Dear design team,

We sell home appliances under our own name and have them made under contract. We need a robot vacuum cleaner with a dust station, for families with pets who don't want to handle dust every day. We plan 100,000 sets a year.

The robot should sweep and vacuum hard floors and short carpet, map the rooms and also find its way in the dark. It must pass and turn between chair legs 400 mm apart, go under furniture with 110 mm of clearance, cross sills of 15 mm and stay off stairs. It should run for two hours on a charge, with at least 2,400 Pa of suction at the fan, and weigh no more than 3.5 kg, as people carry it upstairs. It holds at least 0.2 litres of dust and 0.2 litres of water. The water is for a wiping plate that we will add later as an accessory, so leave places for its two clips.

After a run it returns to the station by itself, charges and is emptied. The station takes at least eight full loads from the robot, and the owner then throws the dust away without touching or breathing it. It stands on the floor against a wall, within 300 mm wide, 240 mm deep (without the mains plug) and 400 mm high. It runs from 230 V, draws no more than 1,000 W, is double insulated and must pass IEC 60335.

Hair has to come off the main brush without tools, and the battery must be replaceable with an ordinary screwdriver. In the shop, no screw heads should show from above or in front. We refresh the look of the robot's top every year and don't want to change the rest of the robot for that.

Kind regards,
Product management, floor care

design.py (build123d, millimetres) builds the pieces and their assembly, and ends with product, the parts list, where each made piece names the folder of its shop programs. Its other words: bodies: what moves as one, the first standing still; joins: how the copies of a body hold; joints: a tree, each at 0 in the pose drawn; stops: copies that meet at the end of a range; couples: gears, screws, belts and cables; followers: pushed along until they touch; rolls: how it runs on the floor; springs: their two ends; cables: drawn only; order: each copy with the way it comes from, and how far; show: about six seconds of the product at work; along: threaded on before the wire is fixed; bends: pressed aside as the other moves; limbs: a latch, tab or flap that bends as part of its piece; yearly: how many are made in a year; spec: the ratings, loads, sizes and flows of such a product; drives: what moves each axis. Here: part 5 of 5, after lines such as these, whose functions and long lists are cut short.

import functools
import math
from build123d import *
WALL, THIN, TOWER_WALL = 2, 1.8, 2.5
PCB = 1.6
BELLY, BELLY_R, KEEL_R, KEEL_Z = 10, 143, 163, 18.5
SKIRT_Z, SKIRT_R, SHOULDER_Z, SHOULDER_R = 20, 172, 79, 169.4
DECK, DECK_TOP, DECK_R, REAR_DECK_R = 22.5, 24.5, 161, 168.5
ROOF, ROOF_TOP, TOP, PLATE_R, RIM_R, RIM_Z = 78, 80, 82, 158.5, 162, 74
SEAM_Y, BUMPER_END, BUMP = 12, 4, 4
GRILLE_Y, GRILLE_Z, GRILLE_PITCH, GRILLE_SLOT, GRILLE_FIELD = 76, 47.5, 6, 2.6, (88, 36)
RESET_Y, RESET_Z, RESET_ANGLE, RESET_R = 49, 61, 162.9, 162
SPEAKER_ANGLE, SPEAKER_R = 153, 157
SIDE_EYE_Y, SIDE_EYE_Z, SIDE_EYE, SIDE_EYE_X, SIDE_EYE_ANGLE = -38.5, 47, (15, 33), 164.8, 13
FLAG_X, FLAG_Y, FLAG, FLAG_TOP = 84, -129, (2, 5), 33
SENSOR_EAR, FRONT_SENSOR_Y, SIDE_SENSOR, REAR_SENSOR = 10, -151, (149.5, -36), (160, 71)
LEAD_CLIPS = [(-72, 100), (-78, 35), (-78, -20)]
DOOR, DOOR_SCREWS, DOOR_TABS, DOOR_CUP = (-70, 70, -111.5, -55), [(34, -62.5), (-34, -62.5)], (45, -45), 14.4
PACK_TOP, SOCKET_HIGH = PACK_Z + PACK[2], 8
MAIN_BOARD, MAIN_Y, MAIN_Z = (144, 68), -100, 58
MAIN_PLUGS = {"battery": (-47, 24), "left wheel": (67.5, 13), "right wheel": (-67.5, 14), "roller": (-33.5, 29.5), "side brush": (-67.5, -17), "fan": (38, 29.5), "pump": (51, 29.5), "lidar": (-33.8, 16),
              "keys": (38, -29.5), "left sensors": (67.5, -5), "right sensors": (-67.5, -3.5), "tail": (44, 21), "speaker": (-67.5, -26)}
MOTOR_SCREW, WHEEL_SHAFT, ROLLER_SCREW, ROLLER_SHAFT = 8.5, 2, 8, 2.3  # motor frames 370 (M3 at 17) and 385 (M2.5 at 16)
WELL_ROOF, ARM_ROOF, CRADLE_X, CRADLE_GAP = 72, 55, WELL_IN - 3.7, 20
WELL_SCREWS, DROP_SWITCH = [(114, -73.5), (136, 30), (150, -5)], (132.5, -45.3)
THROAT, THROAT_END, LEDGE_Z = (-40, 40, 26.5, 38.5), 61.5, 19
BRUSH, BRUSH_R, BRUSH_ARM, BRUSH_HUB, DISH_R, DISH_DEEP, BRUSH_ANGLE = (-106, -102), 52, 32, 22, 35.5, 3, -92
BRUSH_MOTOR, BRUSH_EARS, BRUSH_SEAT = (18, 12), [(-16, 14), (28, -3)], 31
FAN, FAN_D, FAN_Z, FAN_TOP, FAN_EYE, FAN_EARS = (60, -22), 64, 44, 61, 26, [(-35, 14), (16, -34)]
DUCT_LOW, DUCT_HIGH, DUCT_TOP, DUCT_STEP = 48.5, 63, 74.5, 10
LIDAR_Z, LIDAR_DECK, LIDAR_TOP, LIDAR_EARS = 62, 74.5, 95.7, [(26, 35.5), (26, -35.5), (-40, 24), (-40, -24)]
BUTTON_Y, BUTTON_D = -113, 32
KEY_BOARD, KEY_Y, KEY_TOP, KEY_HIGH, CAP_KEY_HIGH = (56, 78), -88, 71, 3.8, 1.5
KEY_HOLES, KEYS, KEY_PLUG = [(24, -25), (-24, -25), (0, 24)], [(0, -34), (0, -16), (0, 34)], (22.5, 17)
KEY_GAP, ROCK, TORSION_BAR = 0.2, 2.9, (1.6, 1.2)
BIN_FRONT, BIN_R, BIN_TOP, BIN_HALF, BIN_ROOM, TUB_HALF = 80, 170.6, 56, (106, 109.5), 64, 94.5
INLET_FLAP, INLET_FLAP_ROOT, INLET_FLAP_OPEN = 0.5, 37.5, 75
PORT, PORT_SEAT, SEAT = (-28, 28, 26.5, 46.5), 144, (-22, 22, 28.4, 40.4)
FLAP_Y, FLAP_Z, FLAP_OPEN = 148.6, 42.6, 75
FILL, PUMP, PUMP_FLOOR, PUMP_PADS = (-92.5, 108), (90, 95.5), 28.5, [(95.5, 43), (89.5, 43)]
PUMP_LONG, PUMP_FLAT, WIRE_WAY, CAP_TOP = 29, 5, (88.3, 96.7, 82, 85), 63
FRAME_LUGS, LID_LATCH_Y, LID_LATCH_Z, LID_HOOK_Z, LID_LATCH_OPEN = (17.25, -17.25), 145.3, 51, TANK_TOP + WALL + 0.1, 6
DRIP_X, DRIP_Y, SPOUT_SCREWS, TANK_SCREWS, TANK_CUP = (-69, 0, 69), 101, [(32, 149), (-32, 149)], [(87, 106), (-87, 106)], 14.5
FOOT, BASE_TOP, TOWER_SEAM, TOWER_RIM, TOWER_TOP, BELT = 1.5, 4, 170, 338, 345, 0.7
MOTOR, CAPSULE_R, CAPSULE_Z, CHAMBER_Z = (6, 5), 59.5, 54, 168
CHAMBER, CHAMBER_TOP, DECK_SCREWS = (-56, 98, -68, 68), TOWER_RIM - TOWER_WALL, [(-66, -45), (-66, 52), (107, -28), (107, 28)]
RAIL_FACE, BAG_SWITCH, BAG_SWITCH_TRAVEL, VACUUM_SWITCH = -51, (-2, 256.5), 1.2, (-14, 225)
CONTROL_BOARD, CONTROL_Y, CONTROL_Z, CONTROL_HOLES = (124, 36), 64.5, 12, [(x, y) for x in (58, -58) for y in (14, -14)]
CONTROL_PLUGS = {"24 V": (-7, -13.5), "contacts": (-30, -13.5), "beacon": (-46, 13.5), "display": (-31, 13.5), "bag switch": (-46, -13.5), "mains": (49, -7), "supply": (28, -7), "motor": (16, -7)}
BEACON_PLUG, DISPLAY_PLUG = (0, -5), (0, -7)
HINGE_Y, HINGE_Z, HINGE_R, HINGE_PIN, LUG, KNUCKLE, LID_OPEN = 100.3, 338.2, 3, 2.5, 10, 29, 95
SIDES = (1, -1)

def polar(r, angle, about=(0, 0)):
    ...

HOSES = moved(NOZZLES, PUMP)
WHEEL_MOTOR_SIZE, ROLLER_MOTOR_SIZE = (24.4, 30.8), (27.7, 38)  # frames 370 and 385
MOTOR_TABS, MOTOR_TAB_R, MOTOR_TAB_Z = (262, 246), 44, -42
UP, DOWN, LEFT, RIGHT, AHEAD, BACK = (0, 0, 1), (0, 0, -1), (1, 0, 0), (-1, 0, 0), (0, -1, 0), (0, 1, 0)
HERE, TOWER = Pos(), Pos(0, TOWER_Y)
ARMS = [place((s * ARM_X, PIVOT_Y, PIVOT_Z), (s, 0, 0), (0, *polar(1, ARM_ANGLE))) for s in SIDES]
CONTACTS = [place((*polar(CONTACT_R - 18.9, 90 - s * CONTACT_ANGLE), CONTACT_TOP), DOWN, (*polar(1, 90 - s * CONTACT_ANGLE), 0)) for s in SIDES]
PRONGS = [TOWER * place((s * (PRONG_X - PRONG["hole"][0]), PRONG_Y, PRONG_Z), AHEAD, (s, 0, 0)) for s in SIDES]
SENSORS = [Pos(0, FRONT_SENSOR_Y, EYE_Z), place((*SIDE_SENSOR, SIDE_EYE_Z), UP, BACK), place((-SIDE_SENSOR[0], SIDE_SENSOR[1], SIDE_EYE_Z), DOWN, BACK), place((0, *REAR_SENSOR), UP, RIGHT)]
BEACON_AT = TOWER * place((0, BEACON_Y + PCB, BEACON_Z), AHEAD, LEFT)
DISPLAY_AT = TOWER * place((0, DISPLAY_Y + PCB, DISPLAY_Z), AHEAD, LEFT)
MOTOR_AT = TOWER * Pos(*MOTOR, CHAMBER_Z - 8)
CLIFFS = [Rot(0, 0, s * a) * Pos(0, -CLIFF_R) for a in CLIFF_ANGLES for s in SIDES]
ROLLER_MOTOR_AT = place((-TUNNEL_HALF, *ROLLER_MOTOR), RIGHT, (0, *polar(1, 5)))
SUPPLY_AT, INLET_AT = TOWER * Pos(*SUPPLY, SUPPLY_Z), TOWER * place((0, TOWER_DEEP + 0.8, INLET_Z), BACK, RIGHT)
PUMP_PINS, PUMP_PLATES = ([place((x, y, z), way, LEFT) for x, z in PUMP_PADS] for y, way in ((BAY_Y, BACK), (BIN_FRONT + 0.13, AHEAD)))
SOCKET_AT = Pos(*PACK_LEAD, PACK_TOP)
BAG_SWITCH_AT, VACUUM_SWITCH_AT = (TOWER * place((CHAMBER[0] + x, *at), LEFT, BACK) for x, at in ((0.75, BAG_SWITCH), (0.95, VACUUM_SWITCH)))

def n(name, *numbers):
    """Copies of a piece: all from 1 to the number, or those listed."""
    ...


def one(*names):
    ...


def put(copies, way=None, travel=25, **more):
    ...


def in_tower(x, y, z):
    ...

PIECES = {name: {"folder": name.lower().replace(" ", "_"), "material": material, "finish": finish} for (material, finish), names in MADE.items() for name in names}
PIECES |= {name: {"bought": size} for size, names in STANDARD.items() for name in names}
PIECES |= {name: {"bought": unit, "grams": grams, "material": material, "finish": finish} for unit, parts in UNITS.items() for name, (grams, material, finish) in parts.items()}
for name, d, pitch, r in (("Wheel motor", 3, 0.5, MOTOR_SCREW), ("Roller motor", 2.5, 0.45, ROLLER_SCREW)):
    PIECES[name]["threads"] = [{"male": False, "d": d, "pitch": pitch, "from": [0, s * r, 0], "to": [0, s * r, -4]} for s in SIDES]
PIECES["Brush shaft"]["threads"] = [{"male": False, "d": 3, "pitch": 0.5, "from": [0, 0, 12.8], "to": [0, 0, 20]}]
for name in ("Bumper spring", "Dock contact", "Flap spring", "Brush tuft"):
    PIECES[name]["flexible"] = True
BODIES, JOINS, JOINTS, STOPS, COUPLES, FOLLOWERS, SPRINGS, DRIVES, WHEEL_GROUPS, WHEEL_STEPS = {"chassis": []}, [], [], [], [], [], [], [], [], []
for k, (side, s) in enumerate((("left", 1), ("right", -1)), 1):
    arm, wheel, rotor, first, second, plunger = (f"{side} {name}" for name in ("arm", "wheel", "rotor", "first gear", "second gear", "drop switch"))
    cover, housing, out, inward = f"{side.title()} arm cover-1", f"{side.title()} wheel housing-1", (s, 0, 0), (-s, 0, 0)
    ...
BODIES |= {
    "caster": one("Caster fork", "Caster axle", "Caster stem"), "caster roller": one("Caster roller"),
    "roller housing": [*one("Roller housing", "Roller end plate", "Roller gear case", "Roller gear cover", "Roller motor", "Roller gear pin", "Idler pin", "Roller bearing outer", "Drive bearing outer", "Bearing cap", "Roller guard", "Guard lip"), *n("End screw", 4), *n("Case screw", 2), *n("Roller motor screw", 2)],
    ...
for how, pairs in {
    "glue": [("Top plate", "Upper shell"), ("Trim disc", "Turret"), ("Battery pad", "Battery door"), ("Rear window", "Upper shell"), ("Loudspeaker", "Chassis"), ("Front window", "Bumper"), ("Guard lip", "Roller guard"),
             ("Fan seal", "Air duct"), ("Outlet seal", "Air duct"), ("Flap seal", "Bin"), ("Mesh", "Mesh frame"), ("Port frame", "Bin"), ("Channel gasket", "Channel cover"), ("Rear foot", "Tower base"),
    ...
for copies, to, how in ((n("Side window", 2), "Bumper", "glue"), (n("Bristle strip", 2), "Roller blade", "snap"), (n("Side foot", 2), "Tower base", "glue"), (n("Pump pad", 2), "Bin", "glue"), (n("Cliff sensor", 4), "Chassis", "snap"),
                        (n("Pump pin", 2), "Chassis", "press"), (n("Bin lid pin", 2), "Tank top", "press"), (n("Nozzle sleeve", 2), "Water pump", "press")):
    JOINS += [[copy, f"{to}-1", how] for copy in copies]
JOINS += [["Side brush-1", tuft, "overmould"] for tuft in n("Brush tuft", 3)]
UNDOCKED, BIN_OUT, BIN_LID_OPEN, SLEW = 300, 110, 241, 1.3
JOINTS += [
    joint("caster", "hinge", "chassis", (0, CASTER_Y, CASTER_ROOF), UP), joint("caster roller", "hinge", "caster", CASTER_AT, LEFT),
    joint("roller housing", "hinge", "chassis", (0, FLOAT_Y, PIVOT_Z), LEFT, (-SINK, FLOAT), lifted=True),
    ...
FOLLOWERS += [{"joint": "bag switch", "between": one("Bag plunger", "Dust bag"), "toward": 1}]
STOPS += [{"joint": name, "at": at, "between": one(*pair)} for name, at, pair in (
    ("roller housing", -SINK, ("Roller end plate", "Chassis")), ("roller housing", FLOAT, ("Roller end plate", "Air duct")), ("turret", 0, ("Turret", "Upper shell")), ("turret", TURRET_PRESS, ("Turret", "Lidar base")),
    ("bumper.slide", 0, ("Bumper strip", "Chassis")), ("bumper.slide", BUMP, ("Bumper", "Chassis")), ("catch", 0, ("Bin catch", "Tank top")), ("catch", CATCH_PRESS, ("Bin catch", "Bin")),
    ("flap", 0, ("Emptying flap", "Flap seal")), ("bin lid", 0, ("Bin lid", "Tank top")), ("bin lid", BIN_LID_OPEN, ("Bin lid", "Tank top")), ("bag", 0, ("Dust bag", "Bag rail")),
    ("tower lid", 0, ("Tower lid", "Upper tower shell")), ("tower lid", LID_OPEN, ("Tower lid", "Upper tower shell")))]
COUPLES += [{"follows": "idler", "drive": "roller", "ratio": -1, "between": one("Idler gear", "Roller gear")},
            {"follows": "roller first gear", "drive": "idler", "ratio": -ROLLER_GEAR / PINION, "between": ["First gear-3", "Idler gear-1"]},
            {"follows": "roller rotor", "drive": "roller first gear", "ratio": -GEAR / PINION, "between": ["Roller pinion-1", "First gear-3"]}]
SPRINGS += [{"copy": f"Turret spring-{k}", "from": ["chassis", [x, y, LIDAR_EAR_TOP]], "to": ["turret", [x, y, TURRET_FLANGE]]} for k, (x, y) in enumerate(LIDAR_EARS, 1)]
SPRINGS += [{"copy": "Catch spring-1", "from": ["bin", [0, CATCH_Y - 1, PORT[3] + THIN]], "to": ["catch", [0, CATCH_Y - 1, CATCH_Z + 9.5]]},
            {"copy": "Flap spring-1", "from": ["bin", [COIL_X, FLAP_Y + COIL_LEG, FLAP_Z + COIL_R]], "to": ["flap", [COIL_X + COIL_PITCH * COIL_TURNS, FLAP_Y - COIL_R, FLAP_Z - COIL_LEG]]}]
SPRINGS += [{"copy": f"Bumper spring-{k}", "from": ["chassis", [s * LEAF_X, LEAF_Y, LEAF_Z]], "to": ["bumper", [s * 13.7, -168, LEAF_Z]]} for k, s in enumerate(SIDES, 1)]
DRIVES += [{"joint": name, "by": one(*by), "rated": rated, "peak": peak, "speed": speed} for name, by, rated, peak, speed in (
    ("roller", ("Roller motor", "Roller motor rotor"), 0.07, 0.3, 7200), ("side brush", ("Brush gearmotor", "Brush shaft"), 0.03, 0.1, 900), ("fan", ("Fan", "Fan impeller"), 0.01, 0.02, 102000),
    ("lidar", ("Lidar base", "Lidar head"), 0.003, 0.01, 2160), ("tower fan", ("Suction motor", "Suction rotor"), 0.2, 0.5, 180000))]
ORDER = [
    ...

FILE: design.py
    put("Chassis"), put(n("Cliff sensor", 4), DOWN), put("Battery socket", DOWN, 45), put(n("Bumper switch", 2), UP, 60), put(n("Switch screw", 2), UP), put(n("Bumper spring", 2), AHEAD), put(n("Spring screw", 2), AHEAD, 10), put(n("Infrared sensor", 3), UP, 35), put(n("Sensor screw", 3), UP),
    put("Loudspeaker", (*polar(1, SPEAKER_ANGLE), 0)), put("Reset switch", UP), put(n("Pump pin", 2), BACK), put("@caster", DOWN, 35), put("Caster stem", UP),
    put("@left arm", UP, 80), put("@right arm", UP, 80), put("@roller drive", UP, 80), put("Soft duct", BACK), *WHEEL_STEPS,
    put(one("Brush gearmotor", "Brush shaft"), UP, 65), put(n("Gearmotor screw", 2), UP), put(one("Fan", "Fan impeller"), UP, 50), put(n("Fan screw", 2), UP), put("@duct", UP, 35), put(n("Duct screw", 3), UP),
    put("Main board", UP), put(n("Main board screw", 4), UP), put("@bin", BACK, BIN_OUT), put("@top", UP, 65), put(n("Shell screw", 6), DOWN, 55), put("@bumper", AHEAD, 60), put("Bumper strip", DOWN), put(n("Strip screw", 8), DOWN),
    put("Bottom cover", DOWN), put(n("Cover screw", 8), DOWN), put("Battery", DOWN, 50), put("@door", turn={"at": [0, DOOR[2], BELLY], "axis": list(RIGHT), "angle": 14}, path=[[0, 3.5, -1], [0, 0, -20]]), put(n("Door screw", 2), DOWN),
    put("@roller", path=[[4, 0, 0], [0, 0, -45]]), put("@guard", DOWN), put("@side brush", DOWN), put("Brush screw", DOWN), put("@tower", BACK, 60),
]


def cable(d, finish, start, end, via, on="chassis"):
    """start, end: (body, point, the way in which the cable leaves it); via: points on its way, which lie on the body on."""
    spots = [Vector(p) for p in (start[1], *via, end[1])]
    ways = [Vector(start[2]), *((b - a).normalized() + (c - b).normalized() for a, b, c in zip(spots, spots[1:], spots[2:])), -Vector(end[2])]
    return {"d": d, "finish": f"{finish} plastic", "through": [[body, [round(v, 2) for v in spot], [round(v, 3) for v in way.normalized()]] for body, spot, way in zip((start[0], *[on] * len(via), end[0]), spots, ways)]}


def twin(d, *route):
    middle, strands, side = cable(d, *route), ([], []), Vector(3, 2, 1)
    for body, spot, way in middle["through"]:
        side = (side - Vector(way) * side.dot(Vector(way))).normalized()
        for strand, s in zip(strands, SIDES):
            strand.append([body, [round(v, 2) for v in Vector(spot) + side * s * 0.4 * d], way])
    return [{**middle, "d": round(0.8 * d, 1), "through": strand} for strand in strands]


def battery_plug(dx):
    """It lies flat, with its mouth to the rear."""
    x, y = MAIN_PLUGS["battery"]
    return "chassis", (x + dx, MAIN_Y + y - 2, MAIN_Z + PCB + 6), BACK


def main_plug(name, dx=0, dy=0):
    x, y = MAIN_PLUGS[name]
    return "chassis", (x + dx, MAIN_Y + y + dy, MAIN_Z + PCB + 5.5), UP


def control_plug(name, dx=0, dy=0, high=5.5):
    x, y = CONTROL_PLUGS[name]
    return "tower", in_tower(x + dx, CONTROL_Y + y + dy, CONTROL_Z + PCB + high), UP


def on_part(spot, point, way, body="chassis"):
    """A terminal of the part that stands at spot, given in the part's own axes."""
    return body, tuple((spot * Pos(*point)).position), tuple((spot * Pos(*way)).position - spot.position)


WHEEL_MOTOR_TAGS = [(8, s * 5.5, -WHEEL_MOTOR_SIZE[1] - PCB) for s in SIDES]
WHEEL_MOTOR_PLUG, CLIFF_PLUG, SENSOR_PLUG = (9, 0, -WHEEL_MOTOR_SIZE[1] - 6), (0, 2.5, DECK_TOP + 2), (0, 3.5, 0)

TAIL_SLACK = [(-76, -31, 71), (-66, -42, 60), (-46, -47, 38), (-20, -46, 30), (6, -46, 33), (24, -52, 50), (37, -64, 72)]


def tail_way(k):
    """The way of the tail's k-th lead: through the forks under the roof, then in a hanging loop."""
    return [*((x, y, ROOF - 2.2 - 1.7 * k) for x, y in LEAD_CLIPS), *((x, y - 2 * k, z) for x, y, z in TAIL_SLACK)]


def motor_lead(finish, k):
    """It is plugged to the board before the capsule goes in, and is long enough to be pushed onto its tab while the motor is held above; the slack then lies round the motor."""
    a, side = MOTOR_TABS[k], 1.3 - 2.6 * k
    slack = [in_tower(*polar(51 - 3 * k, turn, MOTOR), z) for turn, z in ((a - 15, 110), (205, 100), (170, 94), (135, 90), (100, 88))]
    way_out = [in_tower(*polar(44 + side, turn, MOTOR), z) for turn, z in ((70, 82), (58, 66), (58, 53))]
    return cable(2.3, finish, on_part(MOTOR_AT, (*polar(MOTOR_TAB_R, a), MOTOR_TAB_Z), (*polar(1, a - 40), 0), "tower"), control_plug("motor", 0, 4 - 8 * k, 9), [*slack, *way_out, in_tower(20, 56 - 6 * k, 38)], "tower")


# Rails of the robot
#   14.4 V, 6 A at most: battery pack with its own protection and thermistor, on a blade connector (7 A), J1 (10 A), fuse F1 (8 A).
#   Charger U8 runs from the contacts alone (24 V, 0.8 A with the 5 V rail, J12): 0.77 A through its shunt to 16.7 V, a trickle for a flat pack, and only between 0 and 40 C at the thermistor.
#   5 V, 1.2 A: converter U4, fed through diodes by the pack or the contacts, for the lidar (J8), the pump (J7, switch Q3) and the amplifier U9 of the loudspeaker (J13). The start key turns it on and the controller holds it; switched off, the robot takes under 0.1 mA.
#   3.3 V, 0.6 A: regulator U5, for the controller, the radio, all sensors (J10, J11, J12) and the key board (J9).
#   Wheel motors: bridges U6 and U7, limited to 0.8 A each (0.8 N m), J2 and J3, which also bring in the Hall encoders and the drop switches; a dropped wheel stops all drives.
#   Roller motor: switch Q1 with a shunt, cut off above 2 A, J4. Side brush: switch Q2 with a shunt, cut off above 0.15 A, J5. Fan: switch Q4 and its own driver, 1.8 A, J6; its speed input slows it to 2400 Pa on hard floors.
#   The start key pauses all drives through the controller. No axis has a brake.
#   The leads of the top (lidar, keys, contacts, rear sensor) have 70 mm or more of slack, so that they are plugged while the top is held clear.
# Rails of the tower
#   230 V, 4.4 A: inlet, J6, fuse F1 (6.3 A); relay K1 (16 A) and J8 to the suction motor; J7 to the power supply.
#   The relay's coil returns through the bag switch (J5), so the motor can't run without a bag. The vacuum switch (J5) tells of a full bag or a blocked duct: it lights the lamp and stops the motor.
#   24 V, 2 A: power supply, J1; switch Q2 and J2 to the contacts. 5 V, 0.2 A: converter U1, for the beacon (J3) and the display (J4).
CABLES = [
    cable(1.9, "red", on_part(SOCKET_AT, (-2.5, 0, SOCKET_HIGH), UP), battery_plug(-4), [(-57, -61, 68), (-62, -54, 72), (-58, -47, 70), (-52, -54, 67)]),  # battery and its thermistor
    cable(1.9, "black", on_part(SOCKET_AT, (2.5, 0, SOCKET_HIGH), UP), battery_plug(4), [(-49, -61, 69), (-46, -53, 74), (-40, -47, 71), (-41, -55, 66)]),
    cable(0.9, "white", on_part(SOCKET_AT, (0, 0, SOCKET_HIGH), UP), battery_plug(0), [(-53, -60, 70), (-51, -52, 72), (-47, -56, 66)]),
    cable(1.2, "red", on_part(ARMS[0], WHEEL_MOTOR_TAGS[0], DOWN, "left arm"), main_plug("left wheel", 0, -5), [(83, -47, 38), (78, -63, 67), (71, -84, 75)]),  # left wheel motor, and its encoder on three cores
    cable(1.2, "black", on_part(ARMS[0], WHEEL_MOTOR_TAGS[1], DOWN, "left arm"), main_plug("left wheel", 0, -3), [(83, -52, 29), (89, -60, 58), (79, -77, 76)]),
    cable(1.4, "grey", on_part(ARMS[0], WHEEL_MOTOR_PLUG, DOWN, "left arm"), main_plug("left wheel", 0, 1), [(80, -46, 32), (85, -63, 59), (74, -78, 76)]),
    cable(1.2, "red", on_part(ARMS[1], WHEEL_MOTOR_TAGS[0], DOWN, "right arm"), main_plug("right wheel", 0, 5), [(-82, -40, 28), (-80, -58, 51), (-73, -73, 75)]),  # right wheel motor, and its encoder on three cores
    cable(1.2, "black", on_part(ARMS[1], WHEEL_MOTOR_TAGS[1], DOWN, "right arm"), main_plug("right wheel", 0, 3), [(-82, -46, 39), (-78, -58, 69), (-74, -74, 76)]),
    cable(1.4, "grey", on_part(ARMS[1], WHEEL_MOTOR_PLUG, DOWN, "right arm"), main_plug("right wheel", 0, -1), [(-76, -46, 35), (-76, -71, 72), (-71, -83, 73)]),
    cable(1.4, "red", on_part(ROLLER_MOTOR_AT, (MOTOR_SCREW, 0, -ROLLER_MOTOR_SIZE[1] - 4), DOWN, "roller housing"), main_plug("roller", -1), [(-30, -2, 37), (-23, -22, 58), (-31, -58, 76)]),  # roller motor
    cable(1.4, "black", on_part(ROLLER_MOTOR_AT, (-MOTOR_SCREW, 0, -ROLLER_MOTOR_SIZE[1] - 4), DOWN, "roller housing"), main_plug("roller", 1), [(-33, -17, 35), (-29, -32, 58), (-31, -61, 74)]),
    cable(1.2, "red", on_part(Pos(*BRUSH), (BRUSH_MOTOR[0] - 8, BRUSH_MOTOR[1], BRUSH_SEAT + 21), UP), main_plug("side brush", 0, 1), [(-90, -96, 68), (-75, -109, 76)]),  # side brush motor
    cable(1.2, "black", on_part(Pos(*BRUSH), (BRUSH_MOTOR[0], BRUSH_MOTOR[1] - 8, BRUSH_SEAT + 21), UP), main_plug("side brush", 0, -1), [(-83, -103, 72), (-73, -113, 75)]),
    *twin(1.5, "blue", on_part(Pos(*FAN), (-17, 0, FAN_Z - 9), RIGHT), main_plug("fan"), [(32, -26, 37), (26, -40, 54), (35, -60, 76)]),  # fan: four cores, flat
    *twin(1.2, "white", on_part(HERE, (-52.4, -14, LIDAR_Z + 5), AHEAD), main_plug("lidar"), [(-52, -27, 61), (-50, -34, 40), (-38, -38, 28), (-26, -42, 34), (-31, -54, 60), (-34, -72, 75)]),  # lidar: four cores, flat
    *twin(1.2, "white", on_part(Pos(0, KEY_Y, KEY_TOP), (KEY_PLUG[0] + 4, KEY_PLUG[1], 2.5), LEFT), main_plug("keys"), [(40, -75, 73), (58, -92, 72), (80, -108, 66), (92, -116, 52), (84, -126, 43), (68, -135, 57), (50, -135, 73)]),  # key board: six cores, flat
    cable(0.9, "red", on_part(PUMP_PINS[0], (0, 0, -4), DOWN), main_plug("pump", 1), [(95, 62, 43), (96, 20, 41), (97, -15, 48), (88, -44, 63), (61, -65, 76)]),  # pump: to the spring pins, and on from the pads
    cable(0.9, "black", on_part(PUMP_PINS[1], (0, 0, -4), DOWN), main_plug("pump", -1), [(89, 63, 42), (96, 27, 38), (97, -14, 42), (86, -47, 60), (57, -66, 75)]),
    *(cable(0.7, finish, on_part(spot, (0, 0, 0), DOWN, "bin"), on_part(Pos(*PUMP), (x - PUMP[0] - 2, 0, PUMP_FLOOR + PUMP_LONG), UP, "bin"), [(x, 83.5, z + 3), (x, 83.5, 57.5), (x, 86.5, 60.5), (x - 2, 92.5, 60.5)], "bin")
      for finish, spot, (x, z) in zip(("red", "black"), PUMP_PLATES, PUMP_PADS)),  # inside the dry shaft and under the cap
    *twin(1, "grey", on_part(HERE, (*DROP_SWITCH, ARM_ROOF + 7.5), UP), main_plug("left wheel", 0, 5), [(128, -49, 72), (101, -68, 76), (71, -81, 71)]),  # drop switches: two cores
    *twin(1, "grey", on_part(HERE, (-DROP_SWITCH[0], DROP_SWITCH[1], ARM_ROOF + 7.5), UP), main_plug("right wheel", 0, -5), [(-126, -50, 74), (-101, -69, 73), (-72, -88, 73)]),
    *twin(1, "grey", on_part(CLIFFS[0], CLIFF_PLUG, UP), main_plug("left sensors", 0, -2), [(45, -144, 40), (51, -134, 66), (63, -114, 75)]),  # cliff sensors: three cores
    *twin(1, "grey", on_part(CLIFFS[1], CLIFF_PLUG, UP), main_plug("right sensors", 0, 2), [(-46, -144, 38), (-52, -134, 64), (-64, -109, 75)]),
    *twin(1, "grey", on_part(CLIFFS[2], CLIFF_PLUG, UP), main_plug("left sensors", 0, 0), [(133, -75, 39), (111, -86, 60), (77, -101, 76)]),
    *twin(1, "grey", on_part(CLIFFS[3], CLIFF_PLUG, UP), main_plug("right sensors", 0, 0), [(-134, -76, 40), (-107, -101, 66), (-74, -106, 72)]),
    *twin(1, "grey", on_part(HERE, (FLAG_X, FLAG_Y + 9, DECK_TOP + 10), UP), main_plug("left sensors", 0, 2), [(86, -112, 67), (76, -105, 73)]),  # bumper switches: three cores
    *twin(1, "grey", on_part(HERE, (-FLAG_X, FLAG_Y + 9, DECK_TOP + 10), UP), main_plug("right sensors", 0, -2), [(-85, -120, 52), (-77, -113, 74)]),
    *twin(1, "grey", on_part(SENSORS[0], SENSOR_PLUG, BACK), main_plug("left sensors", 0, 6), [(6, -138, 59), (33, -126, 72), (64, -102, 73)]),  # infrared sensors: three cores
    *twin(1, "grey", on_part(HERE, (SIDE_SENSOR[0], SIDE_SENSOR[1], SIDE_EYE_Z + 5), UP), main_plug("left sensors", 0, 4), [(149, -43, 65), (133, -68, 73), (108, -84, 74), (74, -98, 74)]),
    *twin(1, "grey", on_part(HERE, (-SIDE_SENSOR[0], SIDE_SENSOR[1], SIDE_EYE_Z + 5), UP), main_plug("right sensors", 0, -4), [(-148, -43, 64), (-135, -69, 69), (-107, -99, 65), (-76, -108, 72)]),
    *twin(1, "grey", on_part(SENSORS[3], SENSOR_PLUG, BACK), main_plug("tail", 3), [(-8, 143, 71), (-50, 124, 72), *tail_way(2)]),
    cable(1.3, "red", on_part(CONTACTS[0], (0, 0, 0.2), RIGHT), main_plug("tail", -3), [(34, 134, 73), (-3, 126, 75), (-54, 120, 76), *tail_way(0)]),  # charging contacts
    cable(1.3, "black", on_part(CONTACTS[1], (0, 0, 0.2), RIGHT), main_plug("tail", -1), [(-44, 133, 73), (-64, 118, 74), *tail_way(1)]),
    *twin(1, "grey", on_part(HERE, (*polar(RESET_R + 2, RESET_ANGLE), RESET_Z + 3), UP), main_plug("right sensors", 0, -6), [(-149, 47, 74), (-107, 31, 70), (-91, -7, 63), (-89, -64, 64), (-70, -106, 73)]),  # reset switch: two cores
    *twin(1, "orange", on_part(HERE, (*polar(SPEAKER_R + 4.7, SPEAKER_ANGLE), GRILLE_Z + 14), UP), main_plug("speaker"), [(-137, 67, 74), (-110, 39, 69), (-93, 2, 65), (-88, -36, 63), (-84, -81, 63), (-70, -122, 72)]),  # loudspeaker: two cores
    cable(2.3, "brown", on_part(INLET_AT, (7, -2, -24), DOWN, "tower"), control_plug("mains", 0, 4, 9), [(-1, 316, 49), (26, 309, 52), (45, 301, 41)], "tower"),  # mains, 0.75 mm2
    cable(2.3, "blue", on_part(INLET_AT, (-7, -2, -24), DOWN, "tower"), control_plug("mains", 0, -4, 9), [(13, 316, 49), (40, 316, 46), (49, 308, 37)], "tower"),
    motor_lead("brown", 0), motor_lead("blue", 1),  # suction motor, 0.75 mm2
    cable(2.3, "brown", on_part(SUPPLY_AT, (-2, 35, 11), UP, "tower"), control_plug("supply", 0, 4, 9), [(71, 283, 36), (40, 290, 48), (28, 302, 36)], "tower"),  # power supply, mains side
    cable(2.3, "blue", on_part(SUPPLY_AT, (-10, 35, 11), UP, "tower"), control_plug("supply", 0, -4, 9), [(64, 286, 40), (41, 299, 51), (31, 306, 39)], "tower"),
    cable(1.4, "red", on_part(SUPPLY_AT, (-2, -34.5, 11), UP, "tower"), control_plug("24 V", -1), [(68, 216, 39), (37, 232, 47), (10, 261, 46), (-5, 291, 34)], "tower"),  # power supply, 24 V
    cable(1.4, "black", on_part(SUPPLY_AT, (2, -34.5, 11), UP, "tower"), control_plug("24 V", 1), [(72, 215, 40), (40, 229, 50), (8, 261, 44), (-4, 292, 32)], "tower"),
    cable(1.3, "red", on_part(PRONGS[0], (1, 5, 0), DOWN, "tower"), control_plug("contacts", -1), [(5, 191, 70), (-23, 190, 67), (-42, 213, 50), (-45, 240, 43), (-39, 270, 40), (-32, 294, 29)], "tower"),  # dock contacts
    cable(1.3, "black", on_part(PRONGS[1], (1, 5, 0), DOWN, "tower"), control_plug("contacts", 1), [(-16, 194, 59), (-42, 213, 46), (-42, 255, 39), (-30, 293, 30)], "tower"),
    *twin(1, "grey", on_part(BEACON_AT, (*BEACON_PLUG, -5.5), DOWN, "tower"), control_plug("beacon"), [(-5, 190, 92), (-30, 201, 68), (-46, 227, 47), (-48, 281, 44), (-46, 317, 34)], "tower"),  # beacon: five cores, flat
    *twin(1, "grey", on_part(DISPLAY_AT, (*DISPLAY_PLUG, -5.5), DOWN, "tower"), control_plug("display"), [(-6, 175, 245), (-37, 176, 204), (-54, 186, 173), (-62, 218, 133), (-58, 256, 99), (-47, 293, 69), (-33, 321, 35)], "tower"),  # display: four cores, flat
    *twin(1, "grey", on_part(TOWER, (CHAMBER[0] - 8.25, *BAG_SWITCH), RIGHT, "tower"), control_plug("bag switch", -1), [(-85, 243, 241), (-87, 241, 193), (-74, 246, 143), (-63, 256, 107), (-56, 271, 79), (-48, 294, 39)], "tower"),  # bag switch: two cores
    *twin(1, "grey", on_part(VACUUM_SWITCH_AT, (0, 0, -11), DOWN, "tower"), control_plug("bag switch", 1), [(-82, 234, 212), (-82, 238, 180), (-71, 243, 141), (-62, 254, 105), (-55, 270, 77), (-45, 293, 39)], "tower"),  # vacuum switch: two cores
]

WORK = {"roller": 1, "side brush": 0.5, "fan": 3, "lidar": 0.7}


def cleaning(roll, turns, seconds):
    """The robot rolls out from its tower, which stays where it stands."""
    return {"move": {"roll": roll, "dock": roll, **{name: share * turns * 360 for name, share in WORK.items()}}, "seconds": seconds, "steady": True}


product = {
    "name": "Robot vacuum cleaner with self-emptying dust station",
    "yearly": 100000,
    "pieces": PIECES, "bodies": BODIES, "joins": JOINS, "joints": JOINTS, "stops": STOPS, "couples": COUPLES, "followers": FOLLOWERS, "springs": SPRINGS, "drives": DRIVES,
    "bends": [["Soft duct-1", "Roller housing-1"], ["Soft duct-1", "Roller guard-1"]],
    "limbs": [{"name": "key", "of": "Button-1", "box": [[-17, -17, -9], [17, 17, 1]], "at": [0, BUTTON_Y, ROOF - TORSION_BAR[1] / 2], "axis": list(LEFT), "range": [-ROCK, ROCK]},  # start at one end, home at the other
              {"name": "inlet flap", "of": "Inlet flap-1", "box": [[THROAT[0] - 4, THROAT[2], -1], [THROAT[1] + 4, INLET_FLAP_ROOT, 1]], "at": [0, BIN_FRONT + WALL + 0.45, INLET_FLAP_ROOT], "axis": list(LEFT), "range": [0, INLET_FLAP_OPEN]},
              {"name": "lid latch", "of": "Tank top-1", "box": [[-5.3, LID_LATCH_Y - 0.9, LID_LATCH_Z + 0.1], [5.3, LID_LATCH_Y + 2.5, BIN_ROOM]], "at": [0, LID_LATCH_Y + 0.8, LID_LATCH_Z], "axis": list(RIGHT), "range": [0, LID_LATCH_OPEN]}],
    "rolls": {"along": list(AHEAD), "wheels": [["left wheel", "Tyre-1"], ["right wheel", "Tyre-2"], ["caster roller", "Caster roller-1"]]},
    "cables": CABLES, "order": ORDER,
    "show": [cleaning(UNDOCKED, 4, 2), {"move": {"bumper.slide": BUMP}, "seconds": 0.2}, {"move": {"bumper.slide": 0}, "seconds": 0.2}, cleaning(0, 8, 2),
             {"move": {"flap": FLAP_OPEN, "tower fan": 1440}, "seconds": 0.7}, {"move": {"flap": 0, "tower fan": 2160}, "seconds": 0.3}, {"move": {"tower lid": LID_OPEN}, "seconds": 0.8}, {"move": {"tower lid": 0}, "seconds": 0.6}],
    "spec": {"size": [2 * SKIRT_R, 527, TOWER_TOP], "grams": 6100, "volts": 230, "watts": 1000, "run_hours": 2,
             "flows": [{"of": "air", "in": [0, THROAT_END - 2, sum(THROAT[2:]) / 2], "out": [98, 49, DUCT_HIGH], "open": {"inlet flap": INLET_FLAP_OPEN}, "bore": 15},
                       {"of": "air", "in": [0, PORT_SEAT - 8, sum(SEAT[2:]) / 2], "out": in_tower(*polar(41, 130, MOTOR), CAPSULE_Z), "open": {"flap": FLAP_OPEN}, "bore": 25},
                       {"of": "water", "in": [*HOSES[0], PUMP_FLOOR - 7], "out": [DRIP_X[0], DRIP_Y, BELLY + 1], "bore": 1}]},
}
